We build handling robots for integrators of press lines, who order from our catalogue and fit the gripper themselves.
We need a floor-mounted six-axis industrial robot arm that moves heavy stampings between presses, conveyors and racks. The controller cabinet exists.

1. Carry 165 kg, gripper included, with its centre of mass up to 200 mm ahead of the tool face and 150 mm to the side of that face's axis.
2. Reach at least 2,350 mm from the swing axis to the wrist. Stations stand all round, and one straight behind must be reachable whichever way the arm swings.
3. Turn the three main axes at 90°/s or more and the wrist axes at 130°/s or more, each on its own.
4. Return to a taught point within ±0.3 mm.
5. The wrist, held straight, and the 600 mm of arm behind it must enter a press opening 400 mm high.
6. Bolt to our floor plates: eight M20 threads at (±265, ±320) and (±320, ±265) mm from the swing axis.
7. Take grippers with the hole pattern of ISO 9409-1-125-6-M10, which centre in its 80 mm pilot. Bring an 8 mm air hose and an eight-wire 24 V cable to the upper arm for them.
8. Weigh no more than 1,250 kg, for the integrators' lifting gear.
9. Run from the cabinet's three-phase 200 V supply, drawing 5 kW on average.
10. Work three shifts in oil mist and dust, to IP54.
11. Any motor can be changed, and all gear lubricant renewed, with the arm standing in its cell. The arm must still know its position after six months without power.
12. We plan 1,500 a year, at a works cost below €30,000 without the cabinet.

# The design

**What the load asks of each joint**

1. **Load cases.** The load weighs 165 × 9.81 = 1.62 kN. The tool face lies 225 mm ahead of the wrist centre, so the load's centre is 425 mm ahead of it and 150 mm aside.
   - Wrist bend and roll (J5, J4): 1.62 × √(0.425² + 0.15²) = 0.73 kN m, about 0.76 with the hand's own weight.
   - Tool twist (J6): 1.62 × 0.15 = 0.24 kN m.
   - Shoulder (J2), stretched forward: 1.62 × 2.82 = 4.6 kN m from the load alone.

2. **Link lengths.** The shoulder stands 285 mm ahead of the swing axis, which leaves room behind it for the swing motor and a balancer. The lower arm is 1,150 mm, and the forearm 1,225 mm on an axis 250 mm above the elbow. With the lower arm 76° forward, the reach is 285 + 1,150 sin 76° + √(1,225² + 250²) = 2,651 mm. The 300 mm to spare lets an integrator set the arm back from the press.

**Holding the arm up**

3. **A spring balancer at the shoulder.** The load alone exceeds the 4.41 kN m rating of the J2 reducer. A reducer and motor of twice the size would also draw power just to hold still. A counterweight giving 5.9 kN m at 0.6 m would weigh 1,000 kg and break the mass limit. So three nested coil springs pull on a pin 215 mm behind J2.
   - Their rate is about 60 N/mm together (Gd⁴/8D³n, G = 81 GPa).
   - With 255 mm of preload and 207 mm of stroke they pull 60 × 462 = 27.7 kN at most. At a lever of 213 mm that gives 5.9 kN m.
   - The springs then see about 750 to 770 MPa (8FD/πd³), or 850 to 870 with the wire's curvature, so the springs are shot-peened and preset. Their fatigue life isn't shown, and must be worked out before release.
   - The rod is drawn out whichever way the arm leans.

4. **Main drives.** All three axes run at 110°/s, with 80% of the torque passed on.

   | Axis | Motor | Ratio | Motor speed | Rated torque |
   |---|---|---|---|---|
   | J1 | 5 kW | 200 | 3,670 rpm | 3.84 kN m |
   | J2 | 6 kW | 201 | 3,690 rpm | 4.41 kN m (reducer's limit) |
   | J3 | 5 kW | 201 | 3,690 rpm | 3.86 kN m |

   J3 needs about 3.8 kN m: 2.75 from the load and the rest from forearm, wrist and casing.

5. **Reducers that are also the joints.** Cycloidal units with built-in main bearings carry each link. Separate main bearings would add bores, parts and cost. Gear play ahead of a reducer shrinks with its ratio: 0.16 mm at the J1 gear's 125 mm radius becomes 0.16/125/50 × 3,076 = 0.08 mm at the load.

**A wrist that fits between the dies**

6. **Wrist motors at the elbow.** At the wrist their 27 kg would add 27 × 9.81 × 1.25 = 330 N m to J3, which has about 60 to spare. Three concentric shafts run through the forearm instead. The wrist sweeps about 330 mm at any roll.

7. **The innermost shaft.** J6 turns its 16 mm shaft at 240°/s × 121, or 4,840 rpm. Held only near its ends, about 1 m apart, it would whirl at about 1,900 rpm. Two needle bearings inside the J5 tube leave a span of 534 mm and raise that to about 6,800 rpm.

8. **Gears under 8 m/s.** Our shop hobs and hardens teeth but doesn't grind them, so its own gears stay below that speed. Idlers bridge the centres and keep the pinions small: the 21-tooth wrist gears run at π × 0.0315 × 4,840/60 = 7.98 m/s. The J1 pair runs at 12 m/s and is bought ground, as are the mitre gears.

**Iron frames, an aluminium forearm**

9. **Frames.** Base, head, lower arm, elbow casing and wrist are sand-cast ductile iron. Welded frames would need jigs, stress relief and the same machining on every piece; at 1,500 a year a pattern is cheaper, and the cost aim settles it. The forearm is aluminium A356. Iron would weigh 2.6 times as much, and the static stress is only 2.2 kN m / 137,000 mm³ = 16 MPa where the tube narrows, against some 60 that A356-T6 stands in fatigue.

10. **A one-sided lower arm.** A forked arm would need a second bearing at each joint, in line with the first. One cored box bolts to both reducer outputs. At J2, 21 M10 and 6 M16 hold by friction: 0.12 × (21 × 50 × 0.124 + 6 × 130 × 0.093) = 24 kN m, against a drive peak of 10.9.

**Round to the back from either side**

11. **A stop that gives way.** A fixed J1 stop with its buffers would cost about (20 + 36 + 16)/390 rad, or 11°, each way. A lever that the head's nose pushes aside allows ±180°.

12. **Cables.** They loop in the base's drum to take J1's turn and rise through an 80 mm tube in the hollow J1 reducer. J1 and J2 have their own cables. The rest pass the shoulder and elbow in a 54 mm sleeve, and none runs along the forearm. Air and signals end at a lug on the elbow casing.

13. **Position memory.** Two lithium packs feed the encoders through diodes on the battery board (not drawn), so one can be changed while the other holds. One lasts 2,400 mAh / 0.3 mA = 8,000 h.

**Making**

- Iron castings: 3 mm of stock on most machined faces. The J2 and J3 motor pilots are bored in one set-up with their reducer seats.
- Forearm, gear cover and near cheek cover: sand-cast aluminium.
- Spur gears: 16MnCr5, hobbed and case-hardened, bores ground.
- Shafts, pins and trunnions: turned, seats ground. The J6 shaft is cut from hardened and ground shafting.
- Harness brackets and plates: 6 mm S355, laser-cut; one is bent.
- Bought: motors, reducers, bearings, seals, ground gears, buffers, connectors.

**Assembly and service**

1. Base, J1 reducer, head, J1 motor.
2. J2 reducer and motor, then the lower arm.
3. Balancer, closed in a press and pinned with the arm upright. Jacking screws hold its springs meanwhile.
4. Elbow casing with J4 shaft, idlers and J3 reducer; then forearm, J4 reducer, J5 shaft, gear cover, J4 and J5 motors, J6 shaft and motor, J3 motor.
5. Wrist, tool flange, harness, back plates, grease.

The J1 to J5 motors come out with their pinions or input gears on; J6 slides out of its coupling. The arm is propped first. For J2 a prop isn't enough: without its load the arm can weigh less on J2 than the balancer pulls, and spring up. So an M20 × 60 screw of class 12.9, to be packed with the arm but not in the model yet, locks J2 both ways. With the lower arm 20° forward it goes from behind through a thread in the head's shoulder flange and into a hole in the arm's stop dog, 230 mm from J2. It bears even 5.9 kN m, the balancer's most: 5.9/0.23 = 26 kN bends it to about 600 MPa over the 11 mm gap, and it yields at 1,080. If the J2 motor is dead, its brake has to be freed in short pulses until the arm stands there. Each reducer and gear room has at least two plugs, so that new grease pushes out the old; on J4 both lie on the input side.

**Check against the brief**

1. Load: J4 to J6 hold it at standstill (0.76 against 0.784 kN m rated, at least 0.96 from the motors and 1.96 at the reducers' start and stop; 0.24 against 0.392). Their mean over a working cycle is to be tested, and so are J2 and J3. J2 is left with an estimated 4.3 of 4.41 kN m when reaching over backwards at the wrist's full permitted moment, and J3 has about 2% in hand under the brief's load.
2. Reach and rear station: met, 2,651 mm and ±180°.
3. Speed: met by the gearing, 110°/s and 150 to 240°/s. The controller slows combined wrist moves.
4. Repeatability: to be tested.
5. Press opening: met, about 330 mm.
6. Floor plate: met, eight 22 mm holes at (±265, ±320) and (±320, ±265) mm.
7. Gripper: met for holes (six M10 on 125 mm), pilot (80 H7), air (8 mm hose) and cable (eight poles). The flange is 148 mm across, not the standard's 160, so a tool that centres on the rim won't fit.
8. Mass: met, about 1,100 kg.
9. Supply: 200 V met; 5 kW average to be tested.
10. IP54 and three-shift life: to be tested, above all the exposed sleeve, once the springs' fatigue is worked out.
11. Service and memory: met for the motors, J2's once its lock screw is in, and for memory, 8,000 h against 4,400. Bringing the arm to that screw with a dead J2 motor is to be tested. Full renewal of the grease is to be tested, above all in the J4 reducer, as both its plugs lie on one side; if old grease stays there, it needs an outlet on the output side.
12. Cost: not costed, so €30,000 isn't shown. Cast iron frames, reducers as joints and hobbed gears serve it. Castings, machining, assembly and bought parts have to be priced at 1,500 a year.

Trade-offs: the J1 and J2 buffers stop a fully loaded, stretched arm only from about a third of full speed, by estimate. Above that, the controller's limits and the brakes must act. Before release, the speed from which these buffers stop the arm must be measured, and the limits must be safety-rated for J1 and J2 and brake the arm to below that speed before it meets a buffer; whether the existing cabinet can do so, and what speed it costs near the ends of travel, is to be tested. The wrist axes have no hard stops. Less than 2° past its 130° J5 drives the wrist fork into the wrist base's neck, so either its limit and brake must be shown to act in time, or J5 needs a stop. The model still lacks the safety-rated limits for J1 and J2, and J2's lock screw.

design.py (build123d, millimetres) builds the pieces and their assembly, and ends with product, the parts list, where each made piece names the folder of its shop programs. Part 1 of 5:

FILE: design.py
"""Six-axis handling robot: 165 kg payload, spring-balanced lower arm, wrist driven from the elbow."""

import math
from collections import namedtuple
from functools import cache

from build123d import *


# ---------------------------------------------------------------- axes and pose
J2_X, J2_Z = 285, 650
ARM = 1150
FOREARM, FOREARM_Z = 1225, 250
HAND = 225
LEAN, LIFT, BEND = 40, 19, 41  # lower arm back from upright, forearm above level, flange down from the forearm

# ---------------------------------------------------------------- shop sizes
STOCK, GRIND = 3, 0.15  # on cast faces that are machined, and on faces that are ground
PRESS, SNUG, SLIP, RUN = 0.02, 0.01, 0.02, 0.06  # on the shaft: tight, in a small bearing, located, running
DRIVEN = 0.05  # on a ground seat that only its press fit holds
PILOT_PLAY = 0.03  # of motors, reducers and flanges in their seats
EDGE = 0.5  # lead-in of turned edges
BACKLASH = 0.08  # a gear; the shop can't grind teeth, so its own stay as hobbed and hardened, and run under 8 m/s
PITCH = {3: 0.5, 4: 0.7, 5: 0.8, 6: 1, 8: 1.25, 10: 1.5, 12: 1.75, 16: 2, 20: 2.5}
CLEAR = {3: 3.4, 4: 4.5, 5: 5.5, 6: 6.6, 8: 9, 10: 11, 12: 13.5, 16: 17.5, 20: 22}
COUNTERBORE = {4: 8, 5: 10, 6: 11, 8: 15, 10: 18, 12: 20, 16: 26}
CAP_HEAD = {3: (5.5, 2.5), 4: (7, 3), 5: (8.5, 4), 6: (10, 5), 8: (13, 6), 10: (16, 8), 12: (18, 10), 16: (24, 14)}
TOOLING = 8  # holes by which castings are screwed to the machine's table
PLUG, PLUG_PITCH, PLUG_THREAD = 12, 1.5, 9
REAM_STOCK, REAM_SHORT = 0.3, 0.5  # what the drill leaves on a reamed diameter, and how much deeper it goes
DOWEL, DOWEL_PLAY, ZERO_HOLE = (8, 16), 0.1, (6, 8)
UNIT_DOWEL_PLAY = 0.4  # on a reducer the pilot centres and the screws drive; the dowel only picks the one right position

X, Y, Z = Vector(1, 0, 0), Vector(0, 1, 0), Vector(0, 0, 1)
Steps = namedtuple("Steps", "outer inner root", defaults=[(), 0])  # (diameter, length) from z = 0 up, and the radius in the shoulders
Drilled = namedtuple("Drilled", "at way d deep tap pitch thread ream", defaults=[0, 0, 0, False])  # from its mouth, against way
Seat = namedtuple("Seat", "at way d deep cored fit lead", defaults=[0, False, 0])  # a round cut from its floor, along way
Flat = namedtuple("Flat", "plane w h deep")  # a milled pad
Gear = namedtuple("Gear", "module teeth start face backlash", defaults=[BACKLASH])
Key = namedtuple("Key", "w h length sunk")
Bearing = namedtuple("Bearing", "bore outside width")
Clip = namedtuple("Clip", "d t groove width rim")  # a retaining ring: its seat and thickness, its groove's diameter and width, its breadth
Groove = namedtuple("Groove", "plane clip")  # from the plane along its normal
Spring = namedtuple("Spring", "outside wire coils seat")  # working coils; how far its seats stand in from the piston's back
Sheet = namedtuple("Sheet", "t outline holes taps windows bends", defaults=[(), (), ()])  # bends: (x, angle, radius, k)
Buffer = namedtuple("Buffer", "w h t corner screw grip screws")


def plan(z):
    return Plane.XY.offset(z)


def side(y):
    """Seen from the near side: across is x, up is z."""
    return Plane.XZ.offset(-y)


def cross(x, z=0):
    """Seen from the front: across is y, up is z."""
    return Plane((x, 0, z), Y, X)


def moved(plane, u, v=0):
    return Plane(plane.from_local_coords((u, v)), plane.x_dir, plane.z_dir)


def behind(plane):
    """The same plane seen from its other side; across stays, so up turns over."""
    return Plane(plane.origin, plane.x_dir, -plane.z_dir)


def rearward(plane, spots):
    """A plane seen from its other side, with its spots."""
    return behind(plane), [(u, -v) for u, v in spots]


def polar(r, angle):
    return r * math.cos(math.radians(angle)), r * math.sin(math.radians(angle))


def heading(to, start=(0, 0)):
    return math.degrees(math.atan2(to[1] - start[1], to[0] - start[0]))


def spigot(d):
    """A pilot for a milled seat."""
    return d - PILOT_PLAY


def ring(count, r, start=0):
    return [polar(r, start + 360 * k / count) for k in range(count)]


def groups(count, r, step, start):
    """Three groups of holes on one circle."""
    return [polar(r, start + 120 * g + step * (k - (count - 1) / 2)) for g in range(3) for k in range(count)]


def corners(w, h):
    return [(u * w / 2, v * h / 2) for u, v in ((1, 1), (-1, 1), (-1, -1), (1, -1))]


def through(plane, spots, d, deep):
    return [Drilled(plane.from_local_coords(s), plane.z_dir, d, deep) for s in spots]


def tapped(plane, spots, m, thread, pitch=0, deep=0):
    pitch = pitch or PITCH[m]
    return [Drilled(plane.from_local_coords(s), plane.z_dir, round(m - pitch, 1), deep or thread + 3 * pitch, m, pitch, thread) for s in spots]


def reamed(plane, spots, d, deep):
    return [Drilled(plane.from_local_coords(s), plane.z_dir, d, deep, ream=True) for s in spots]


def sunk(plane, spots, d, deep):
    """Counterbores and spot faces with their floors on the plane."""
    return [Seat(plane.from_local_coords(s), plane.z_dir, d, deep) for s in spots]


def faced(plane, d, cored=0, deep=STOCK):
    return [Seat(plane.origin, plane.z_dir, d, deep, cored)]


def bored(plane, d, deep, cored=None, lead=EDGE):
    """A fitting seat with a lead-in, from its mouth on the plane: H7."""
    return [Seat(plane.origin - plane.z_dir * deep, plane.z_dir, d, deep, d - 2 * STOCK if cored is None else cored, True, lead)]


def radial(d, z, angle=180):
    """The plane that touches a hub of diameter d at height z; 180 degrees is opposite the key."""
    return Plane((*polar(d / 2, angle), z), Z, Vector(*polar(1, angle)))


def set_hole(hub, bore, z, m):
    """The thread for a set screw, through a hub's wall."""
    wall = (hub - bore) / 2 + 1
    return tapped(radial(hub, z), [(0, 0)], m, wall, deep=wall)


def plugged(plane, deep):
    """A grease way with the thread for its plug."""
    return tapped(plane, [(0, 0)], PLUG, PLUG_THREAD + 3, PLUG_PITCH, deep)


def dowelled(plane, spots, play=0):
    """The hole for half of the dowel that clocks a joint."""
    return reamed(plane, spots, DOWEL[0] + play, DOWEL[1] / 2 + 1)


def zero_hole(centre, way, r):
    """Each link has one beside its joint; at the joint's zero a two-pin gauge enters both."""
    return reamed(Plane(Vector(centre) + way * r, z_dir=way), [(0, 0)], *ZERO_HOLE)


def idler_at(gear, idler, pinion, pinion_at, way):
    """Where an idler meshes with a gear at the origin and with a pinion; way 1 is left of the line between them."""
    inner, outer, span = gear.module * (gear.teeth + idler.teeth) / 2, gear.module * (pinion.teeth + idler.teeth) / 2, math.hypot(*pinion_at)
    return polar(inner, heading(pinion_at) + way * math.degrees(math.acos((inner**2 + span**2 - outer**2) / (2 * inner * span))))


def stop_seat(plane, angle, along, aside):
    """A buffer's seat that looks at the ray at this angle on the plane, from so far to its left."""
    ray = plane.from_local_coords(polar(1, angle)) - plane.origin
    left = plane.z_dir.cross(ray)
    return Plane(plane.origin + ray * along + left * aside, ray, left * -aside)


# ---------------------------------------------------------------- standard parts
KEY_5, KEY_8 = Key(5, 5, 14, 3), Key(8, 5, 18, 3)  # DIN 6885-1 and DIN 6885-3; the J4 tube's wall takes no deeper key
B_3001, B_3004, B_6002, HK_1616 = Bearing(12, 28, 12), Bearing(20, 42, 16), Bearing(15, 32, 9), Bearing(16, 22, 16)
B_6006, B_6009, B_6815 = Bearing(30, 55, 13), Bearing(45, 75, 16), Bearing(75, 95, 10)
B_6332, B_32009, B_22208 = Bearing(32, 75, 20), Bearing(45, 75, 20), Bearing(40, 80, 28)
CLIP_12, CLIP_15, CLIP_20, CLIP_45 = Clip(12, 1, 11.5, 1.1, 1.7), Clip(15, 1, 14.3, 1.1, 2.2), Clip(20, 1.2, 19, 1.3, 2.3), Clip(45, 1.75, 42.5, 1.85, 4.7)  # DIN 471
CLIP_28, CLIP_42, CLIP_75, CLIP_80 = Clip(28, 1.2, 29.4, 1.3, 2.9), Clip(42, 1.75, 44.5, 1.85, 4.1), Clip(75, 2.5, 78, 2.65, 6.6), Clip(80, 2.5, 83.5, 2.65, 7)  # DIN 472
STOP_BUFFER, ELBOW_BUFFER = (Buffer(*size, 3, 6, 4, [(-16, 0), (16, 0)]) for size in ((72, 40, 36), (58, 44, 50)))  # crushed to half, they still stand clear of their screws
OVERRUN = 1  # J1 to J3 meet their buffers about so many degrees past their ranges
RIM_BUFFER = Buffer(130, 54, 28, 8, 8, 8, [(-40, 0), (40, 0)])  # fenders on the head's rim and under the forearm's root

# AC servo motors with brake and absolute encoder, IEC flange with pilot and keyed shaft
Motor = namedtuple("Motor", "square flange stack brake pilot circle screw shaft reach collar key rotor socket")
MOTOR_5KW = Motor(180, 18, 175, 50, 114.3, 200, 12, 35, 79, 35, Key(10, 8, 36, 5), 100, 40)
MOTOR_6KW = MOTOR_5KW._replace(stack=205)
MOTOR_2KW = Motor(130, 12, 135, 40, 110, 145, 8, 22, 55, 22, Key(6, 6, 26, 3.5), 72, 23)
MOTOR_1KW = MOTOR_2KW._replace(stack=80)
ENCODER_D, ENCODER_H, ENCODER_SOCKET, MOTOR_PILOT, MOTOR_CORE = 84, 32, 17, 5, MOTOR_5KW.pilot - 2 * STOCK
SOCKET_PITCH, PLUG_LONG = {17: 1, 23: 1, 40: 1.5}, {17: 42, 23: 42, 40: 70}

# Two-stage cycloidal reducers; z = 0 is the case's seat and +z the output's side
Reducer = namedtuple("Reducer", "pilot rim hub face screw screws")
J1_UNIT = Reducer(410, 476, 400, 126, 16, ring(16, 222, 3))
J2_UNIT = Reducer(320, 376, 290, 44, 12, ring(16, 174, 11.25))
J3_UNIT = Reducer(282, 326, 244, 112, 10, ring(16, 152, 11.25))
J4_UNIT = Reducer(136, 176, 130, 29, 8, ring(12, 79, 15))
J5_UNIT = Reducer(136, 174, 116, 36, 8, ring(12, 79, 15))
J6_UNIT = Reducer(100, 152, 114, 58, 6, ring(12, 70, 15))
J1_GRIP, J2_GRIP, J3_GRIP, J4_GRIP, J5_GRIP, J6_GRIP = 28, 20, 23, 15, 38, 10  # under the case screws' heads
J1_RATIO, J2_RATIO, J3_RATIO, J4_RATIO, J5_RATIO, J6_RATIO = 50, 201, 201, 71, 81, 121
INPUT_GEAR, INPUT_GRIP, INPUT_ROOM = [(56, 56), (44, 34)], 78, 3  # of J2 and J3: keyed on the motor's shaft, and drawn against its collar by a centre screw
CORD = 2.5  # O-rings in the cases' seats
# Motor flanges, reducer outputs, covers and plugs are sealed with liquid gasket, and the gear rooms hold grease; neither is drawn


def motor_bore(seat, wall):
    """The pilot of a motor that plugs into its reducer is bored through the wall from the reducer's side, in one set-up with the reducer's seat."""
    return bored(behind(seat.offset(-wall)), MOTOR_5KW.pilot, wall + STOCK + 1, lead=0) + [Seat(seat.offset(-1).origin, seat.z_dir, MOTOR_5KW.pilot, 1, MOTOR_5KW.pilot, lead=EDGE)]


# ---------------------------------------------------------------- base
FOOT, FOOT_TIP, FOOT_SIDE, FOOT_ROOT = 40, 386, 328, 180
ANCHOR_A, ANCHOR_B = 265, 320
ANCHORS = corners(2 * ANCHOR_A, 2 * ANCHOR_B) + corners(2 * ANCHOR_B, 2 * ANCHOR_A)
JACKS, FOOT_DOWELS = corners(620, 684) + corners(684, 620), corners(704, 704)
SKIRT_R, SKIRT_Z, DRUM_R, DRUM_IN, BASE_TOP = 316, 50, 243, 202, 157
SKIRT_PAD_R, SKIRT_PAD, TYPE_PAD = 297, (-109, -83), (-433, 232, 94, 34, 2)
RELIEF_R, RELIEF, SOLE = 306, 22, 160  # under the skirt, and the four soles that bear
BOX_W, BOX_BACK, BOX_WALL, BOX_TOP = 220, -494, 10, 346
BOX_SIDE = [(BOX_BACK, 14), (-190, 14), (-190, 148), (-371, 148, 8), (-371, 263, 4), (-400, 263, 4), (-407, BOX_TOP, 8), (-460, BOX_TOP, 10), (BOX_BACK, 313)]
BOX_ROOM = [(BOX_BACK + 18, 26, 4), (-336, 26, 10), (-316, 34, 10), (-170, 34), (-170, 136), (-383, 136, 12), (-383, 251, 6), (-411, 251, 10), (-417, 334, 6), (-455, 334, 6), (BOX_BACK + 18, 308, 4)]
DOOR_H, DOOR_WAY = 148, (184, 104)
DOOR, HATCH = (Plane((BOX_BACK, 0, z), -Y, -X) for z in (89, 89 + DOOR_H))  # the seats of the connector plate and the battery cover
DOOR_SCREWS = corners(198, 126)
AIR_INLET, PORT = behind(moved(side(BOX_W / 2), -420, 70)), 16  # the gripper's air enters through the box's far wall
BULKHEAD, BULKHEAD_T, CABLE_WAY = Plane((-262, 0, 84), Z, -X), 12, 80  # the wall that shuts the box off from the drum
EARTH_BOSS = moved(BULKHEAD.offset(10), -14, -68)
# The head's nose pushes the stop lever aside, so that J1 reaches 180 degrees either way; then the lever lies between the nose and a buffer
STOP_SEAT, STOP_FLOOR, STOP_SWING = moved(plan(306), -456), 300, 33
LEVER_T, LEVER_W, LEVER_HUB, LEVER_L = 25, 32, 44, 111
J1_STOPS = [stop_seat(STOP_SEAT.offset(16), way * STOP_SWING, 62, way * (LEVER_W / 2 + STOP_BUFFER.t)) for way in (-1, 1)]
BASE_TOOLING = ring(4, 294, 45)
BASE_SEATS = [*[Flat(moved(behind(plan(0)), *at), SOLE, SOLE, STOCK) for at in corners(2 * FOOT_TIP - SOLE, 2 * FOOT_TIP - SOLE)],
              *faced(plan(BASE_TOP), 2 * DRUM_R + 8, 2 * DRUM_IN),
              *bored(plan(BASE_TOP), J1_UNIT.pilot, 14, 2 * DRUM_IN), *sunk(plan(FOOT - 2), ANCHORS, 40, 2)]
BASE_HOLES = (through(plan(FOOT), ANCHORS, CLEAR[20], FOOT) + reamed(plan(FOOT), FOOT_DOWELS, 16, FOOT) + tapped(plan(FOOT), JACKS, 12, FOOT)
              + tapped(plan(BASE_TOP), J1_UNIT.screws, 16, 30) + tapped(STOP_SEAT, [(0, 0)], 16, 26) + tapped(EARTH_BOSS, [(0, 0)], 6, 13)
              + [h for p in (DOOR, HATCH) for h in tapped(p, DOOR_SCREWS, 5, 10)] + [h for p in J1_STOPS for h in tapped(p, STOP_BUFFER.screws, 6, 13)]
              + through(AIR_INLET, [(0, 0)], PORT + 0.5, BOX_WALL) + zero_hole((0, 0, 135), Y, DRUM_R + 0.5))
BASE_HOLDS = through(plan(SKIRT_Z), BASE_TOOLING, TOOLING, SKIRT_Z - RELIEF)

# ---------------------------------------------------------------- J1 drive
J1_FACE = BASE_TOP + J1_UNIT.face
CENTRE_GEAR, J1_PINION = Gear(2.5, 100, 0, 22), Gear(2.5, 25, 0, 26)
J1_MOTOR_ANGLE, J1_MOTOR_Z, CENTRE_GEAR_Z = 108, 380, 303
J1_MOTOR_AT = polar(CENTRE_GEAR.module * (CENTRE_GEAR.teeth + J1_PINION.teeth) / 2, J1_MOTOR_ANGLE)
J1_MOTOR = moved(plan(J1_MOTOR_Z), *J1_MOTOR_AT)
J1_OUTPUT_SCREWS, CENTRE_GEAR_SCREWS = ring(10, 176, J1_MOTOR_ANGLE + 18), ring(6, 61)
J1_OUTPUT_GRIP, J1_DOWEL = 110, [polar(176, J1_MOTOR_ANGLE + 180)]
J1_DRAIN = radial(J1_UNIT.rim, 12, 104)  # grease goes in at the gear room's roof, and leaves here, below the cycloid stage
CENTRE_GEAR_STEPS = Steps([(255, 22)], [(100, 12), (220, 10)], 1)
CENTRE_GEAR_HOLES = through(plan(12), CENTRE_GEAR_SCREWS, CLEAR[8], 12)
J1_PINION_STEPS = Steps([(67.5, 26), (52, 19)], [(MOTOR_5KW.shaft, 45)], 1)
J1_WASHER_STEPS = Steps([(48, 4)], [(CLEAR[8], 4)])
TUBE_D, TUBE_TOP = 90, 352
CABLE_TUBE_STEPS = Steps([(TUBE_D - 0.1, 186), (95, 5), (TUBE_D + 0.09, 21)], [(CABLE_WAY, 212)])
CABLE_HOLES = [(-22, 12, 13), (22, 12, 13), (-7, 26, 7), (7, 26, 7), (-12, -12, 24), (15, -14, 20), (2, 9, 8)]  # J1 and J2 power, their encoders, the two trunks, the air hose
CABLE_LOOP = [((-150, -60, 76), -65), ((-20, -160, 64), 0), ((160, 10, 52), 90), ((80, 160, 46), 180), ((0, 85, 50), 270)]  # in the drum: place and heading

# ---------------------------------------------------------------- balancer
BALANCER_Y, TRUNNION = -200, (-310, 635)
CRANK = 215
BARREL_R, BARREL_WALL, BARREL_BACK, BARREL_FRONT, BARREL_MOUTH = 146, 9, -209, 280, 124
BARREL_BOSS, BRACKET_IN, BRACKET_OUT = 165, 168, 200  # from the balancer's middle plane
FRONT_PLATE, FRONT_PILOT, FRONT_SCREWS, GUIDE_SCREWS = 24, 5, ring(12, 135, 15), ring(4, 54, 45)
ROD_D, EYE_D, EYE_W, EYE_NECK, EYE_HEEL, EYE_HOLE = 60, 110, 44, 72, 28, 72
EYE_TOUCH = math.degrees(math.atan2(EYE_HEEL, -EYE_NECK) - math.acos(EYE_D / 2 / math.hypot(EYE_HEEL, EYE_NECK)))
PISTON_BACK, PRELOAD = -194, 255  # with the arm upright
OUTER_SPRING, MIDDLE_SPRING, INNER_SPRING = SPRINGS = Spring(242, 22, 7.25, 18), Spring(188, 17, 9.25, 24), Spring(144, 13, 11.75, 30)
# They are shot-peened and preset, their ends are ground, and the middle one is left-handed; each is drawn as the tube that it fills
SPRING_PILOTS = [(s.outside - 2 * s.wire - 2, 6) for s in SPRINGS]
PISTON_STEPS = Steps([(OUTER_SPRING.outside, OUTER_SPRING.seat), *SPRING_PILOTS[:2], (SPRING_PILOTS[2][0], 22)], [(70, 32), (30.2, 20)])
PISTON_H = 52
ROD_LONG = round(math.dist(TRUNNION, (J2_X - CRANK, J2_Z)) - EYE_NECK - PISTON_BACK - PISTON_H)
ROD_STEPS = Steps([(30, PISTON_H), (ROD_D, ROD_LONG), (21, 4), (24, 26)])
ROD_THREADS = [(30, 2, 0, 34), (24, 2, PISTON_H + ROD_LONG + 30, PISTON_H + ROD_LONG + 4)]  # diameter, pitch, from, to
EYE_END = Plane((-EYE_NECK, 0, 0), Y, -X)
EYE_SEATS = [Flat(EYE_END, 2 * EYE_HEEL + 4, EYE_W + 4, STOCK), *bored(plan(EYE_W / 2), B_22208.outside, (EYE_W + B_22208.width) / 2, EYE_HOLE)]
EYE_LOCK = moved(plan(EYE_W / 2), 16 - EYE_NECK)  # a set screw locks the rod's thread
EYE_HOLES = tapped(EYE_END, [(0, 0)], 24, 38, 2, 38) + tapped(EYE_LOCK, [(0, 0)], 6, 11, deep=11)
EYE_GROOVE = Groove(plan(B_22208.width / 2), CLIP_80)
FRONT_PLATE_STEPS = Steps([*SPRING_PILOTS[::-1], (spigot(2 * BARREL_MOUTH + 2 * STOCK), FRONT_PILOT), (2 * BARREL_R, FRONT_PLATE)], [(90, 35), (130, 12)])
FRONT_PLATE_HOLES = through(plan(47), FRONT_SCREWS, CLEAR[8], FRONT_PLATE) + tapped(plan(35), GUIDE_SCREWS, 6, 13)
GUIDE_STEPS = Steps([(90 - SLIP, 163), (129, 12)], [(68, 40), (62, 87), (68, 40), (70, 8)])  # the room between its bushes is packed with grease
GUIDE_HOLES, GUIDE_SEATS = through(plan(175), GUIDE_SCREWS, CLEAR[6], 12), sunk(plan(168.5), GUIDE_SCREWS, COUNTERBORE[6], 6.5)
BUSH_STEPS = Steps([(68.07, 40)], [(ROD_D + 0.12, 40)])  # pressing it in closes its bore by 0.06
SOCKET, TRUNNION_COLLAR, SHIM = 24, 11.5, 1  # the shims are chosen at assembly for 0.05 of end play
TRUNNION_SEAL = (55, B_32009.outside, 8)
COVER_SPIGOT = BRACKET_OUT - BARREL_BOSS - TRUNNION_COLLAR - B_32009.width - SHIM
TRUNNION_STEPS = Steps([(40 + DRIVEN, SOCKET - 1), (TRUNNION_SEAL[0], TRUNNION_COLLAR), (B_32009.bore + PRESS, B_32009.width)])
TRUNNION_HOLES = tapped(plan(SOCKET - 1 + TRUNNION_COLLAR + B_32009.width), [(0, 0)], 16, 24)  # for the puller
COVER_SCREWS, COVER_PLUG = ring(4, 50, 45), (6, -18)
TRUNNION_COVER_STEPS = Steps([(B_32009.outside - SLIP, COVER_SPIGOT), (124, 10), (78, 4)], [(64, COVER_SPIGOT + 2)])
TRUNNION_COVER_HOLES = through(plan(COVER_SPIGOT + 10), COVER_SCREWS, CLEAR[6], 10) + tapped(plan(COVER_SPIGOT + 14), [COVER_PLUG], PLUG, 12, PLUG_PITCH)
TRUNNION_COVER_SEATS = sunk(plan(COVER_SPIGOT + 4), COVER_SCREWS, COUNTERBORE[6], 6)
CHEEK_OUT, CLEVIS = -305, 70
PIN_SCREWS = ring(12, 48, 15)
PIN_SHANK = BALANCER_Y - B_22208.width / 2 - CHEEK_OUT
CRANK_PIN_STEPS = Steps([(63, 5), (56 - SLIP, PIN_SHANK), (B_22208.bore + PRESS, B_22208.width + 3), (36 - SLIP, 53)])
CRANK_PIN_HOLES = tapped(behind(plan(0)), [(0, 0)], 16, 24)  # for the puller
PIN_COVER_STEPS = Steps([(116, 11)], [(63.1, 5)])
PIN_COVER_HOLES, PIN_COVER_SEATS = through(plan(6), PIN_SCREWS, CLEAR[6], 6), sunk(plan(6), PIN_SCREWS, COUNTERBORE[6], 5)
BARREL_SIDES = [Plane((0, s * BARREL_BOSS, 0), X, s * Y) for s in (-1, 1)]
BARREL_SEATS = (faced(plan(BARREL_FRONT), 2 * BARREL_R + 6, 2 * BARREL_MOUTH) + bored(plan(BARREL_FRONT), 2 * BARREL_MOUTH + 2 * STOCK, 6)
                + [s for p in BARREL_SIDES for s in faced(p, 90) + bored(p, 40, SOCKET, 0)])
BARREL_HOLES = tapped(plan(BARREL_FRONT), FRONT_SCREWS, 8, 19)
# Set screws close the barrel's tooling holes; jacking screws in the rear three take the springs' load off the crank pin
BARREL_HOLDS = tapped(behind(plan(BARREL_BACK)), ring(3, 90, 90), 10, BARREL_WALL, deep=BARREL_WALL)

# ---------------------------------------------------------------- head
LIP_R, LIP_Z, FLOOR_Z, RIM_R, RIM_Z = 340, 288, 306, 304, 385
J2_SEAT, SHOULDER_Y, SHOULDER_R, J2_MOTOR_Y = -60, -45, 254, 85
J2_AT = (J2_X, J2_Z)
J2_CASE, J2_MOTOR = moved(side(J2_SEAT), *J2_AT), behind(moved(side(J2_MOTOR_Y), *J2_AT))
DOG_HOLES = [polar(230, 15 * k - 2) for k in range(6)]
NEAR_BRACKET = [(-486, 707, 72), (-250, 707, 14), (-205, 650, 14), (-67, 650, 14), (-6, 572, 14), (-6, 427, 8), (-175, 427, 20), (-222, 448, 20)]
FAR_BRACKET = [(-486, 707, 72), (-302, 707, 8), (-292, 747, 10), (-264, 744, 10), (-258, 690, 16), (120, 690, 8), (120, 296, 8), (-255, 296, 8), (-255, 480, 60)]  # with its lug
BRACKET_ROOT = [(-398, 429), (-398, 540), (-370, 540), (-354, 520, 10), (-340, 466, 60), (-302, 416, 60), (-232, 380, 30), (-150, 350), (-150, 298), (-268, 298), (-300, 352, 30)]
ROOT_X, ROOT_W, NOSE_R, NOSE_W = -10, 150, 393, 40
NOSE_BEVEL = polar(10, STOP_SWING + OVERRUN)  # it lies flat on the stop lever
ROOT_ARCH = [(190, 290), (276, 290), (276, 350, 14), (190, 316)]  # the strut bridges the tray from the rim to the gear hub
PEDESTAL = [(110, 296), (322, 296), (336, 412, 40), (404, 468), (285, 600), (110, 560)]
BRACKET_PAD_Y = -418
BRACKET_PADS = [((-187, 611), 102, 58), ((-177, 526), 118, 42), ((-122, 478), 84, 84)]
BRACKET_PAD_HOLES = [(-225, 606), (-150, 606), (-222, 526), (-132, 526)]
BRACKET_MARKS, LUG_HOLES = [(-62, 630), (-20, 505)], [(325, 909), (362, 906)]
SPARE_THREADS = [*(moved(side(BALANCER_Y - BRACKET_OUT + 2), *at) for at in BRACKET_MARKS), Plane((372.5, 0, 304), Y, (4, 0, -41))]  # on the bracket and under the nose; screws keep them clean
HEAD_BRACKET_SCREWS = [(-122 + u, 478 + v) for u, v in corners(58, 64)]
TRUNNION_SIDES = [Plane((TRUNNION[0], BALANCER_Y + s * BRACKET_OUT, TRUNNION[1]), X, s * Y) for s in (-1, 1)]
RIM_PADS = [Plane((*polar(RIM_R + 2, a), FLOOR_Z + 32), Vector(*polar(1, a + 90)), Vector(*polar(1, a))) for a in (-136, 136)]
J2_RANGE, DOG_R, DOG_L, DOG_W, DOG_ANGLE = (-60, 76), 231, 74, 40, 182
J2_LOCK_R, J2_LOCK_LEAN = 230, 20  # with the arm so far forward, an M20 x 60 screw through the head's flange enters the arm's dog, and holds it while the J2 motor is out
J2_ZERO = X.rotate(Axis.Y, -150)
J2_STOPS = [stop_seat(moved(side(-77), *J2_AT), DOG_ANGLE - lean + way * OVERRUN, DOG_R, way * (DOG_W / 2 + STOP_BUFFER.t)) for lean, way in zip(J2_RANGE, (1, -1))]
J2_BLOCK = [(-37, 0), (37, 0), (37, 14), (-4, 52), (-37, 52)]  # outward along a seat, and behind it
HEAD_PLUGS = [moved(plan(348), *polar(104, 168)), moved(J2_MOTOR.offset(-17), 0, 140)]
HEAD_SEATS = [*faced(behind(plan(J1_FACE - 5)), 440, 264), *bored(behind(plan(J1_FACE - 5)), J1_UNIT.hub, 5, 264),
              *faced(behind(plan(TUBE_TOP - 21)), 104, 84, 1), *bored(behind(plan(TUBE_TOP - 21)), TUBE_D, 18),
              *faced(J1_MOTOR, 250, 78), *bored(J1_MOTOR, MOTOR_5KW.pilot, 7, 78),
              *faced(J2_CASE, 386, J2_UNIT.pilot - 2 * STOCK), *bored(J2_CASE, J2_UNIT.pilot, 32),
              *faced(J2_MOTOR, 244, MOTOR_CORE), *motor_bore(J2_MOTOR, 35),
              *[s for p in TRUNNION_SIDES for s in faced(p, 132, 69) + bored(p, B_32009.outside, 33)],
              *[Flat(moved(side(BRACKET_PAD_Y), *at), w + 4, h + 4, STOCK) for at, w, h in BRACKET_PADS]]
HEAD_HOLES = (tapped(behind(plan(J1_FACE)), [(u, -v) for u, v in J1_OUTPUT_SCREWS], 16, 34) + tapped(J2_CASE, J2_UNIT.screws, 12, 24)
              + [h for p in (J1_MOTOR, J2_MOTOR) for h in tapped(p, ring(4, MOTOR_5KW.circle / 2, 45), 12, 20)]
              + tapped(moved(side(SHOULDER_Y), *J2_AT), [polar(J2_LOCK_R, DOG_ANGLE - J2_LOCK_LEAN)], 20, 25)
              + tapped(moved(side(SHOULDER_Y), *J2_AT), DOG_HOLES, 16, 25) + [h for p in TRUNNION_SIDES for h in tapped(p, COVER_SCREWS, 6, 12)]
              + tapped(side(BRACKET_PAD_Y), BRACKET_PAD_HOLES, 10, 18) + tapped(side(BRACKET_PAD_Y), HEAD_BRACKET_SCREWS, 8, 14)
              + [h for p in RIM_PADS for h in tapped(p, RIM_BUFFER.screws, 8, 14)] + [h for p in J2_STOPS for h in tapped(p, STOP_BUFFER.screws, 6, 13)]
              + [h for p in HEAD_PLUGS for h in plugged(p, 19)] + [h for p in SPARE_THREADS for h in tapped(p, [(0, 0)], 6, 12)]
              + dowelled(*rearward(plan(J1_FACE), J1_DOWEL)))
HEAD_ZEROS = zero_hole((0, 0, (LIP_Z + FLOOR_Z) / 2), Y, LIP_R) + zero_hole((J2_X, SHOULDER_Y + 12, J2_Z), J2_ZERO, SHOULDER_R)
HEAD_HOLDS = (through(plan(FLOOR_Z), [polar(250, a) for a in (-55, 55, 150)], TOOLING, FLOOR_Z - LIP_Z)  # these also drain the tray
              + through(side(SHOULDER_Y), LUG_HOLES, TOOLING, 25) + through(side(BALANCER_Y + BRACKET_IN), [(-286, 728), (-20, 668)], TOOLING, 24))

# ---------------------------------------------------------------- lower arm; z runs from J2 to J3
ARM_ROWS = [(-45, -96, 164, 170, -158, -101, 24), (40, -106, 156, 181, -228, -101, 36), (130, -111, 152, 194, -294, -103, 42), (230, -111, 150, 196, -302, -110, 42),
            (400, -118, 125, 182, -289, -126, 42), (600, -135, 98, 161, -285, -140, 42), (800, -153, 78, 138, -291, -160, 42), (940, -152, 84, 128, -311, -194, 42),
            (1050, -148, 118, 136, -330, -221, 42), (1150, -146, 143, 146, -331, -223, 42)]  # z, back, front outside, front inside, outer side, inner side, corner
ARM_WALL, ARM_CORNER = 10, 22
FOOT_R, FOOT_FLOOR, ZERO_BOSS_R, J2_FACE = 181, -150, 226, J2_SEAT - J2_UNIT.face
FOOT_ARCS = [(151, -45, 32, 28), (151, -139, -83, 28)]  # two recesses: radius, from, to, width
FRONT_WALL_END = [(FOOT_FLOOR, -10), (FOOT_FLOOR, 30), (-260, 88), (-260, -10)]  # the front wall ends blunt at the screws' pocket, so that it fills
BOSS_R, BOSS_IN, BOSS_OUT, BOSS_POCKET, BOSS_FLOOR = 155, -220, -335, 131, -296
J3_SEAT = -130
J3_FACE = J3_SEAT - J3_UNIT.face
J2_SMALL, J2_LARGE = groups(7, 124, 9.5, -5), groups(2, 93, 17.5, -5)
J3_SMALL, J3_LARGE = groups(5, 110, 12, 25), groups(2, 82, 21, 25)
J2_DOWEL, J3_DOWEL = [polar(110, 55)], [polar(100, 85)]
J3_RANGE, SECTOR, SECTOR_R, SECTOR_Y = (-80, 170), (24, 58), (178, 222), -191  # the sector on the elbow casing runs between two buffers on the arm
CHEEK = [(-250, 50), (-192, 112, 80), (-125, 172, 120), (-76, 196), (112, 196), (104, 120, 10), (50, 26, 20), (54, -22, 45), (20, -54, 45), (-120, -38, 60), (-190, -54)]
WINDOW = [(-172, 80, 25), (-146, 126, 60), (-90, 160, 60), (46, 160, 12), (0, 62, 20), (-80, 22, 40), (-128, 26, 30)]
CHEEK_CORE = [(-172, -30, 8), (-118, -24, 40), (20, -42, 34), (42, -18, 30), (38, 30, 30), (91, 122, 20), (96, 196, 6), (68, 196, 6), (58, 154, 20), (9, 54, 30), (-77, 10, 50),
              (-130, 14, 40), (-172, 44, 8)]
ARM_GATE = behind(moved(side(-138), 0, 650))  # the pad that the arm is poured on
PLATE_Y = -305
UPPER_PLATE_SCREWS, LOWER_PLATE_SCREWS = [(48, 645), (46, 886), (-70, 645)], [(54, 366), (-70, 366), (20, 252)]
ARM_TOP, ARM_PIN = moved(side(0), 0, ARM), moved(side(CHEEK_OUT), -CRANK)
J3_STOPS = [Plane(seat.origin, Y, seat.z_dir) for end, lift, way in zip(SECTOR, J3_RANGE, (-1, 1))
            for seat in [stop_seat(ARM_TOP.offset(-SECTOR_Y - ELBOW_BUFFER.w / 2 - 1), end + lift + way * OVERRUN, sum(SECTOR_R) / 2, way * ELBOW_BUFFER.t)]]
ARM_PLUGS = [moved(side(FOOT_FLOOR), *polar(88, -62)), moved(ARM_TOP.offset(-BOSS_FLOOR + 5), 2, 30)]
ARM_SEATS = [*faced(behind(side(J2_FACE + 7)), 2 * FOOT_R + 2, 140), *bored(behind(side(J2_FACE + 7)), J2_UNIT.hub, 7, 140),
             *faced(behind(ARM_TOP.offset(-BOSS_IN)), 296, J3_UNIT.hub - 2 * STOCK), *faced(behind(ARM_TOP.offset(-J3_FACE)), J3_UNIT.hub - 2 * STOCK, 120),
             *bored(behind(ARM_TOP.offset(-BOSS_IN)), J3_UNIT.hub, BOSS_IN - J3_FACE),
             *sunk(side(FOOT_FLOOR + 6), J2_SMALL, COUNTERBORE[10], 6), *sunk(side(FOOT_FLOOR + 10), J2_LARGE, COUNTERBORE[16], 10),
             *sunk(ARM_TOP.offset(-BOSS_FLOOR - 6), J3_SMALL, COUNTERBORE[10], 6), *sunk(ARM_TOP.offset(-BOSS_FLOOR - 12), J3_LARGE, COUNTERBORE[16], 12),
             *sunk(*rearward(side(J2_FACE - 3), [polar(78, -62)]), 32, 3),  # leads the grease from the plug to the reducer's middle
             *faced(ARM_PIN, 130, 50), *bored(ARM_PIN, 56, 71), *bored(ARM_PIN.offset(-140), 36, 38, lead=0),
             *[s for at in UPPER_PLATE_SCREWS + LOWER_PLATE_SCREWS for s in faced(moved(side(PLATE_Y), *at), 26)], *faced(ARM_GATE, 52)]
ARM_HOLES = (through(*rearward(side(J2_FACE), J2_SMALL), CLEAR[10], 40) + through(side(FOOT_FLOOR + 10), J2_LARGE, CLEAR[16], 36)
             + through(ARM_TOP.offset(-BOSS_FLOOR - 6), J3_SMALL, CLEAR[10], 48) + through(ARM_TOP.offset(-BOSS_FLOOR - 12), J3_LARGE, CLEAR[16], 42)
             + tapped(ARM_PIN, PIN_SCREWS, 6, 13) + tapped(side(PLATE_Y), UPPER_PLATE_SCREWS + LOWER_PLATE_SCREWS, 6, 12)
             + plugged(ARM_PLUGS[0], 46) + plugged(ARM_PLUGS[1], 60) + [h for p in J3_STOPS for h in tapped(p, ELBOW_BUFFER.screws, 6, 13)]
             + dowelled(*rearward(side(J2_FACE), J2_DOWEL)) + dowelled(*rearward(ARM_TOP.offset(-J3_FACE), J3_DOWEL))
             + zero_hole((0, BOSS_IN - 20, ARM), -X, BOSS_R) + zero_hole((0, J2_FACE - 16, 0), J2_ZERO, ZERO_BOSS_R)
             + through(*rearward(side(J2_FACE + 48), [polar(J2_LOCK_R, DOG_ANGLE)]), 21, 30))  # in the dog's face, for the J2 lock screw
ARM_LUG = moved(side(-275), -106, 483)
TROUGH, TROUGH_L = Plane((-236, BALANCER_Y, 206), Y, (-0.103, 0, 1)), 560  # a hollow in the arm's back clears the balancer when the rear buffer gives
ARM_HOLDS = through(side(-300), [(14, 280), (14, 320), (-8, 760), (-8, 800)], TOOLING, 22)  # behind the harness plates

# ---------------------------------------------------------------- elbow casing and wrist drives; x runs along the forearm
CASING_R, CASING_SIDE, CASING_WALL, J3_MOTOR_Y = 168, -126, 14, -55
GEAR_BACK, GEAR_FRONT, CASING_FRONT, GEAR_CASE_R = 185, 248, 312, 108
GEAR_CASE, GEAR_RIM = [(-GEAR_CASE_R, GEAR_CASE_R, 107), (222, GEAR_CASE_R, 45), (222, -184, 45), (31, -184, 45), (-GEAR_CASE_R, -45, 100)], 14
CASING_OUTLINE = [(-98, 130), (94, 234, 60), (190, 264), (CASING_FRONT - 2, 264), (CASING_FRONT - 2, 72, 10), (156, -116, 12), (60, -150)]
APRON = [(CASING_FRONT - 3, 140), (CASING_FRONT - 3, 72, 8), (156, -114, 5), (144, -104, 5), (CASING_FRONT - 19, 78, 8), (CASING_FRONT - 19, 140)]
CASING_POCKET = [(290, 84, 8), (196, 82, 8), (214, -18, 6)]
# A closed box ties the reducer's flange to the apron and the gear case; it curves round the J3 motor and stays under the gear cover
BRACE_SIDE = [(0, 0), (150, -109), (300, 72), (300, 196), (36, 196), (-30, 158)]
BRACE_END, BRACE_R, BRACE_WALL = [(CASING_SIDE + 2, -130), (70, -130), (70, 60, 14), (31, 60, 30), (CASING_SIDE + 2, 215)], 130, 12
BRACE_WINDOW, CASING_MARKS = (183, 8, 64), [(30, 192), (78, 206), (184, 24), (182, -26), (162, -76)]
J3_CASE, J3_MOTOR = side(J3_SEAT), behind(side(J3_MOTOR_Y))
# The J4 and J5 motors each drive their shaft through an idler, which keeps the teeth under 8 m/s and the pinion small enough to leave with its motor
SHAFT_GEAR, WRIST_PINION, J4_IDLER, J5_IDLER = Gear(1.5, 48, 0, 16), Gear(1.5, 27, 0, 18), Gear(1.5, 73, 0, 16), Gear(1.5, 59, 0, 16)
J4_MOTOR_AT, J5_MOTOR_AT = polar(160, -35.5), polar(140, 16)  # on the far side
J4_IDLER_AT, J5_IDLER_AT = idler_at(SHAFT_GEAR, J4_IDLER, WRIST_PINION, J4_MOTOR_AT, -1), idler_at(SHAFT_GEAR, J5_IDLER, WRIST_PINION, J5_MOTOR_AT, 1)
J4_GEAR_X, J5_GEAR_X, PINION_WAY = 226, 220, 54  # the gears' faces that look at each other
IDLER_SEATS = [behind(moved(cross(x + 4, FOREARM_Z), *at)) for x, at in ((J4_GEAR_X + SHAFT_GEAR.face, J4_IDLER_AT), (J5_GEAR_X, J5_IDLER_AT))]
GEAR_COVER, J6_MOTOR_X = 18, 82
# Lip seals shut the gear room off from the J6 motor's boss and from the dry forearm
REAR_SEAL, REAR_SEAL_X, REAR_CORE, FRONT_SEAL, FRONT_SEAL_X = (28, 47, 7), GEAR_BACK - B_6006.width, 41, (48, 72, 8), 285
GEAR_COVER_SCREWS = [(10, 101), (-72, 72), (-101, -5), (-40, -103), (55, -177), (165, -177), (215, -125), (215, -22), (215, 55)]
GEAR_COVER_DOWELS = [(-38, 94), (105, -177)]
GEAR_FACE = cross(GEAR_BACK, FOREARM_Z)
FOREARM_SCREWS, FOREARM_DOWEL, FOREARM_PILOT = ring(12, 102, 15), [polar(102, 30)], 150
USER_LUG, USER_LUG_T, USER_PORTS = moved(cross(236, FOREARM_Z), 244, -30), 6, [(0, -16), (0, 16)]  # the gripper's air and signals
ELBOW_PAD = Plane((CASING_FRONT - 3, -20, 92), Y, X)
ELBOW_BRACKET_SCREWS = [(284, 208), (292, 158)]
CASING_PLUGS = [moved(J3_MOTOR.offset(-17), -126, 0), Plane((215, 120, FOREARM_Z + GEAR_CASE_R), X, Z), Plane((215, 160, FOREARM_Z - 184), X, -Z)]
CASING_GROOVE = Groove(behind(cross(GEAR_FRONT + 6, FOREARM_Z)), CLIP_75)
CASING_SEATS = [*faced(J3_CASE, 2 * CASING_R + 2, J3_UNIT.pilot - 2 * STOCK), *bored(J3_CASE, J3_UNIT.pilot, 28),
                Flat(moved(J3_CASE, 282, 186), 60, 96, STOCK), *faced(J3_MOTOR, 232, MOTOR_CORE), *motor_bore(J3_MOTOR, 35),
                *faced(cross(CASING_FRONT, FOREARM_Z), 246, FOREARM_PILOT - 2 * STOCK), *bored(cross(CASING_FRONT, FOREARM_Z), FOREARM_PILOT, 8),
                *bored(behind(cross(GEAR_FRONT, FOREARM_Z)), B_6009.outside, B_6009.width + 6, 66), *bored(cross(FRONT_SEAL_X, FOREARM_Z), *FRONT_SEAL[1:]),
                *[s for p in IDLER_SEATS for s in faced(p, 44)]]
CASING_HOLES = (tapped(J3_CASE, J3_UNIT.screws, 10, 20) + tapped(J3_MOTOR, ring(4, MOTOR_5KW.circle / 2, 45), 12, 20)
                + tapped(cross(CASING_FRONT, FOREARM_Z), FOREARM_SCREWS, 12, 25) + tapped(*rearward(GEAR_FACE, GEAR_COVER_SCREWS), 6, 15)
                + reamed(*rearward(GEAR_FACE, GEAR_COVER_DOWELS), 6, 12) + tapped(ELBOW_PAD, RIM_BUFFER.screws, 8, 14) + [h for p in IDLER_SEATS for h in reamed(p, [(0, 0)], B_3004.bore, 22)]
                + tapped(J3_CASE, ELBOW_BRACKET_SCREWS, 8, 14) + plugged(CASING_PLUGS[0], 19) + [h for p in CASING_PLUGS[1:] for h in plugged(p, 16)]
                + dowelled(cross(CASING_FRONT, FOREARM_Z), FOREARM_DOWEL))
CASING_ODD_HOLES = through(USER_LUG, USER_PORTS, PORT + 0.5, USER_LUG_T) + zero_hole((0, J3_SEAT + 18, 0), -X, CASING_R)
CASING_HOLDS = through(cross(305, FOREARM_Z), [(0, 136)], TOOLING, 65) + through(USER_LUG, [(0, 0)], 6, USER_LUG_T) + through(side(CASING_SIDE), CASING_MARKS, 6, CASING_WALL)
WRIST_MOTORS = [behind(moved(cross(x), *at)) for x, at in ((GEAR_BACK - GEAR_COVER, J4_MOTOR_AT), (GEAR_BACK - GEAR_COVER, J5_MOTOR_AT), (J6_MOTOR_X, (0, 0)))]
GEAR_COVER_SEATS = [Flat(moved(cross(GEAR_BACK), 58, -36), 340, 300, STOCK), *bored(cross(GEAR_BACK), B_6006.outside, B_6006.width, REAR_CORE), *bored(cross(REAR_SEAL_X), *REAR_SEAL[1:], REAR_CORE),
                    Flat(behind(moved(cross(GEAR_BACK - GEAR_COVER), 133, -27)), 137, 270, STOCK), Flat(WRIST_MOTORS[2], 134, 134, STOCK),
                    *[s for p in WRIST_MOTORS for s in bored(p, MOTOR_2KW.pilot, 7, 48)],
                    *sunk(*rearward(cross(GEAR_BACK - 12), GEAR_COVER_SCREWS), COUNTERBORE[6], 2)]
GEAR_COVER_HOLES = (through(*rearward(cross(GEAR_BACK - 12), GEAR_COVER_SCREWS), CLEAR[6], 12) + reamed(cross(GEAR_BACK), GEAR_COVER_DOWELS, 6.1, 14)
                    + [h for p in WRIST_MOTORS for h in tapped(p, ring(4, MOTOR_2KW.circle / 2, 45), 8, 18)])

# Spur gears, and the three concentric shafts that run through the forearm
J4_GEAR_STEPS = Steps([(75, 16), (54, 12)], [(60, 5), (45, 23)], 1)
J5_GEAR_STEPS = Steps([(75, 16), (42, 15), (37, 3)], [(30, 34)], 1)
J5_GEAR_HOLES = set_hole(42, 30, 24, 6)
J4_PINION_STEPS = Steps([(43.5, 18), (36, 36)], [(29, 20), (MOTOR_2KW.shaft, 34)])
J5_PINION_STEPS = Steps([(43.5, 18), (36, 16)], [(MOTOR_2KW.shaft, 34)])
WRIST_WASHER_STEPS = Steps([(28, 3)], [(CLEAR[6], 3)])
# Each idler runs on a double-row bearing: the turning outer ring is pressed in, and the standing inner ring slips on between a shoulder and a circlip
J4_IDLER_STEPS, J5_IDLER_STEPS = (Steps([(g.module * (g.teeth + 2), g.face), (60, 7)], [(37, 2.5), (B_3004.outside - PRESS, 20.5)]) for g in (J4_IDLER, J5_IDLER))
ELBOW_PIN_STEPS = Steps([(B_3004.bore + DRIVEN, 20), (25, 6.5), (B_3004.bore - SLIP, 20)])
ELBOW_IDLER_GROOVE, ELBOW_PIN_GROOVE = Groove(plan(2.5 + B_3004.width), CLIP_42), Groove(plan(26.5 + B_3004.width), CLIP_20)
J4_SHAFT_STEPS = Steps([(45 + PRESS, 44), (FRONT_SEAL[0] - 0.1, 20), (48, 604), (45 - SLIP, 30)], [(36, 698)])
J4_SHAFT_GROOVE = Groove(behind(plan(5)), CLIP_45)
J5_SHAFT_X, J5_SHAFT_L, J5_BORE = 164, 998, 20
# Two needle bearings, pressed against shoulders so deep in the J5 tube, lift the J6 shaft's whirling speed to 1.4 times its top speed or more
STEADY, STEADY_WAY, STEADY_SEAT = 240, 22.25, 18
STEADY_BORE = [(STEADY_WAY, STEADY - STEADY_SEAT), (HK_1616.outside - PRESS, STEADY_SEAT - REAM_SHORT), (HK_1616.outside - 0.25, REAM_SHORT)]
J5_SHAFT_STEPS = Steps([(REAR_SEAL[0], REAR_SEAL_X - J5_SHAFT_X), (30 + 1.5 * SNUG, J5_GEAR_X - REAR_SEAL_X), (B_6332.bore, 790), (B_6332.bore - 2 * SLIP, 120), (30 - SLIP, 32)],
                       [*STEADY_BORE, (J5_BORE, J5_SHAFT_L - 2 * STEADY), *STEADY_BORE[::-1]])
J6_SHAFT_X, J6_SHAFT_L = 139, 1070.5
J6_SHAFT_STEPS = Steps([(15 - SLIP, 26), (HK_1616.bore, J6_SHAFT_L - 55), (15 - SLIP, 29)])
J4_SHAFT_KEYS, J5_SHAFT_KEYS, J6_SHAFT_KEYS = (16, 683), (42, 980), (11, 1061)
COUPLING_STEPS = Steps([(40, 40), (30, 18)], [(MOTOR_2KW.shaft, 34), (15, 24)])
COUPLING_HOLES = set_hole(30, 15, 49, 6)
J6_SHAFT_HOLES = tapped(plan(J6_SHAFT_L), [(0, 0)], 5, 12)

# ---------------------------------------------------------------- forearm
COLLAR_X, J4_SEAT, ROOT_FLANGE = 890, 985, 23
SEAL_WALL, J4_SEAL = COLLAR_X + 16, (60, 80, 8)  # they shut the J4 reducer's grease room off from the tube
FOREARM_SKIN = [(FOREARM_PILOT / 2 + STOCK, CASING_FRONT - 9), (FOREARM_PILOT / 2 + STOCK, CASING_FRONT - STOCK), (120, CASING_FRONT - STOCK), (120, CASING_FRONT + ROOT_FLANGE, 3),
                (75, CASING_FRONT + ROOT_FLANGE, 12), (74, 505, 60), (67, 535, 60), (66, COLLAR_X, 10), (88, COLLAR_X + 3, 8), (88, J4_SEAT + STOCK)]
FOREARM_BORE = [(65, J4_SEAT + STOCK), (65, J4_SEAT - 22), (71, J4_SEAT - 30), (71, SEAL_WALL, 5), (36, SEAL_WALL), (36, COLLAR_X + 2), (54, COLLAR_X, 10),
                (54, 535), (62, 505), (62, CASING_FRONT - 9)]

FOREARM_PLUGS = [Plane((935, *polar(88, a)), X, (0, *polar(1, a))) for a in (75, -45)]
FOREARM_SEATS = faced(cross(J4_SEAT), 182, 130) + bored(cross(J4_SEAT), J4_UNIT.pilot, 28) + bored(cross(SEAL_WALL), *J4_SEAL[1:], 72)
FOREARM_HOLDS = through(cross(CASING_FRONT + ROOT_FLANGE - 2), ring(4, 104), TOOLING, ROOT_FLANGE - 2)
ROOT_PILOT, ROOT_SEAT_R = 6, 89.5  # the pilot's length; the screws' seat is turned from this radius outward
ROOT_WASHER = (13, 24, 2.5)
FOREARM_HOLES = (through(cross(CASING_FRONT + ROOT_FLANGE - 2), FOREARM_SCREWS, CLEAR[12], ROOT_FLANGE - 2) + tapped(cross(J4_SEAT), J4_UNIT.screws, 8, 22)
                 + [h for p in FOREARM_PLUGS for h in plugged(p, 19)] + dowelled(*rearward(cross(CASING_FRONT), FOREARM_DOWEL), DOWEL_PLAY) + zero_hole((J4_SEAT - 14, 0, 0), Y, 88)
                 + [h for a in (175, 185, 195, 205) for h in tapped(Plane((918, *polar(88, a)), X, (0, *polar(1, a))), [(0, 0)], 4, 7)])

# ---------------------------------------------------------------- wrist; the origin is the wrist centre
J4_FACE = J4_SEAT + J4_UNIT.face - FOREARM
NECK_R, NECK_FLANGE_R, NECK_FLANGE_X, HUB_R, HUB_W = 46, 74, -186, 58, 120
J4_OUTPUT_SCREWS, J5_OUTPUT_SCREWS, J6_OUTPUT_SCREWS = ring(16, 57, 11.25), ring(12, 48, 15), ring(12, 50, 15)
J4_DOWEL, J5_DOWEL, J6_DOWEL, J5_CASE_DOWEL = [(47, 0)], [(48, 0)], [(-50, 0)], [(-79, 0)]
J6_ZERO = -60
J5_OUTPUT_GRIP = J5_GRIP + 22
NECK_SEAT_R, NECK_BEARING_X, NECK_CORE = 49.5, -42, 68
NECK_SHIM = 1  # chosen at assembly, so that the two bearings and their spacer have 0.05 of end play
NECK_SPACER = NECK_BEARING_X - B_6009.width - J4_FACE - NECK_SHIM - B_6332.width
NECK_SPACER_STEPS = Steps([(B_6009.outside - 0.2, NECK_SPACER)], [(68, NECK_SPACER)])
NECK_SPACER_HOLES = through(radial(B_6009.outside - 0.2, NECK_SPACER - 22), [(0, 0)], 8, 4)  # for the key of the mitre pinion's set screw
WRIST_TRUNNION_SCREWS = ring(4, 30.5, 45)
HUB_PLUGS = [Plane(way * HUB_R, X, way) for way in (Z, -Z)]
WRIST_BASE_SEATS = [*faced(behind(cross(J4_FACE - 3)), 154, NECK_CORE), *bored(behind(cross(J4_FACE - 3)), J4_UNIT.hub, 3, NECK_CORE),
                    *bored(behind(cross(J4_FACE)), B_6009.outside, NECK_BEARING_X - J4_FACE, NECK_CORE),
                    *faced(behind(cross(NECK_BEARING_X + 18)), 71, NECK_CORE, 18),  # room for the mitre pinion's tips
                    *faced(side(-HUB_W / 2), 122, 44), *bored(side(-HUB_W / 2), 50, 34), *faced(behind(side(HUB_W / 2)), 122, 70), *bored(behind(side(HUB_W / 2)), 76, 14)]
WRIST_BASE_HOLES = (through(behind(cross(J4_FACE)), J4_OUTPUT_SCREWS, CLEAR[8], NECK_FLANGE_X - J4_FACE) + tapped(behind(side(HUB_W / 2)), J5_OUTPUT_SCREWS, 10, 17, deep=19.5)
                    + tapped(side(-HUB_W / 2), WRIST_TRUNNION_SCREWS, 5, 11) + [h for p in HUB_PLUGS for h in tapped(p, [(0, 0)], PLUG, 14, PLUG_PITCH, 14)]
                    + dowelled(behind(cross(J4_FACE)), J4_DOWEL) + dowelled(behind(side(HUB_W / 2)), J5_DOWEL))
WRIST_BASE_ZEROS = zero_hole((J4_FACE + 12, 0, 0), Y, NECK_FLANGE_R) + zero_hole((0, 32, 0), -Z, HUB_R)
Mitre = namedtuple("Mitre", "module teeth face bore hub shoulder back key")  # shoulder and back: from the cones' apex
MITRE_SHIM, MITRE_SEAT = 0.5, 34  # a shim behind each mitre gear is chosen at assembly to set its mesh; the J6 gears' bearings, from the apex
J5_MITRE_IN = Mitre(2.5, 26, 11, 30, B_6009.bore + PRESS, -NECK_BEARING_X - MITRE_SHIM, 95, KEY_8)
J5_MITRE_OUT = Mitre(2.5, 26, 11, 20, 40, 39, 52 - MITRE_SHIM, Key(6, 6, 18, 3.5))
J6_MITRE = Mitre(2, 20, 9, 15, 23, 24, MITRE_SEAT - MITRE_SHIM, KEY_5)
PILOT_WASHER = (15, 21, 1.5)  # widens the J6 shaft's front shoulder for its bearing
MITRE_HOLES = {J5_MITRE_IN: set_hole(J5_MITRE_IN.hub, 30, 80, 6), J5_MITRE_OUT: set_hole(40, 20, 46, 6), J6_MITRE: set_hole(23, 15, 29, 4)}
FORK_IN, FORK_NEAR, FORK_FAR, FORK_FLOOR = 62, -104, 96, -82
FORK_SEAL, FORK_SEAL_Y, FORK_CORE = (70, 90, 7), -64, 84  # it shuts the near cheek's gear room, and keeps dirt off the bearing
CHEEK_R, FAR_CHEEK_R, CROSS_X, CROSS_CORE, J6_SEAT = 110, 89, 104, 42, 145
WRIST_GEAR, IDLER = Gear(1.5, 21, 0, 14), Gear(1.5, 59, 0, 14)  # small enough to keep the teeth under 8 m/s at the J6 motor's speed
IDLER_CENTRES = IDLER.module * (WRIST_GEAR.teeth + IDLER.teeth) / 2
IDLER_ANGLE = math.degrees(math.acos(CROSS_X / 2 / IDLER_CENTRES))
IDLER_AT = polar(IDLER_CENTRES, IDLER_ANGLE)
TONGUE = [(30, 104), (143, 52, 14), (143, -52, 14), (30, -104)]
NEAR_COVER_SCREWS = [polar(103, a) for a in (68, 120, 180, 240, 292)] + [(128, 36), (128, -36)]
NEAR_COVER_PLUG, NEAR_COVER_SPOT, NEAR_COVER_PLATE, NEAR_COVER_H = (44, 24), (68, 38), 8, 19
FORK_TOOLING, FORK_PLUG = [(112, 44), (112, -44)], behind(moved(side(FORK_FAR + STOCK), CROSS_X))
CHEEK_PLUG = Plane(side(0).location * radial(2 * CHEEK_R, 89, 144).location)  # the outlet of the near cheek's gear room
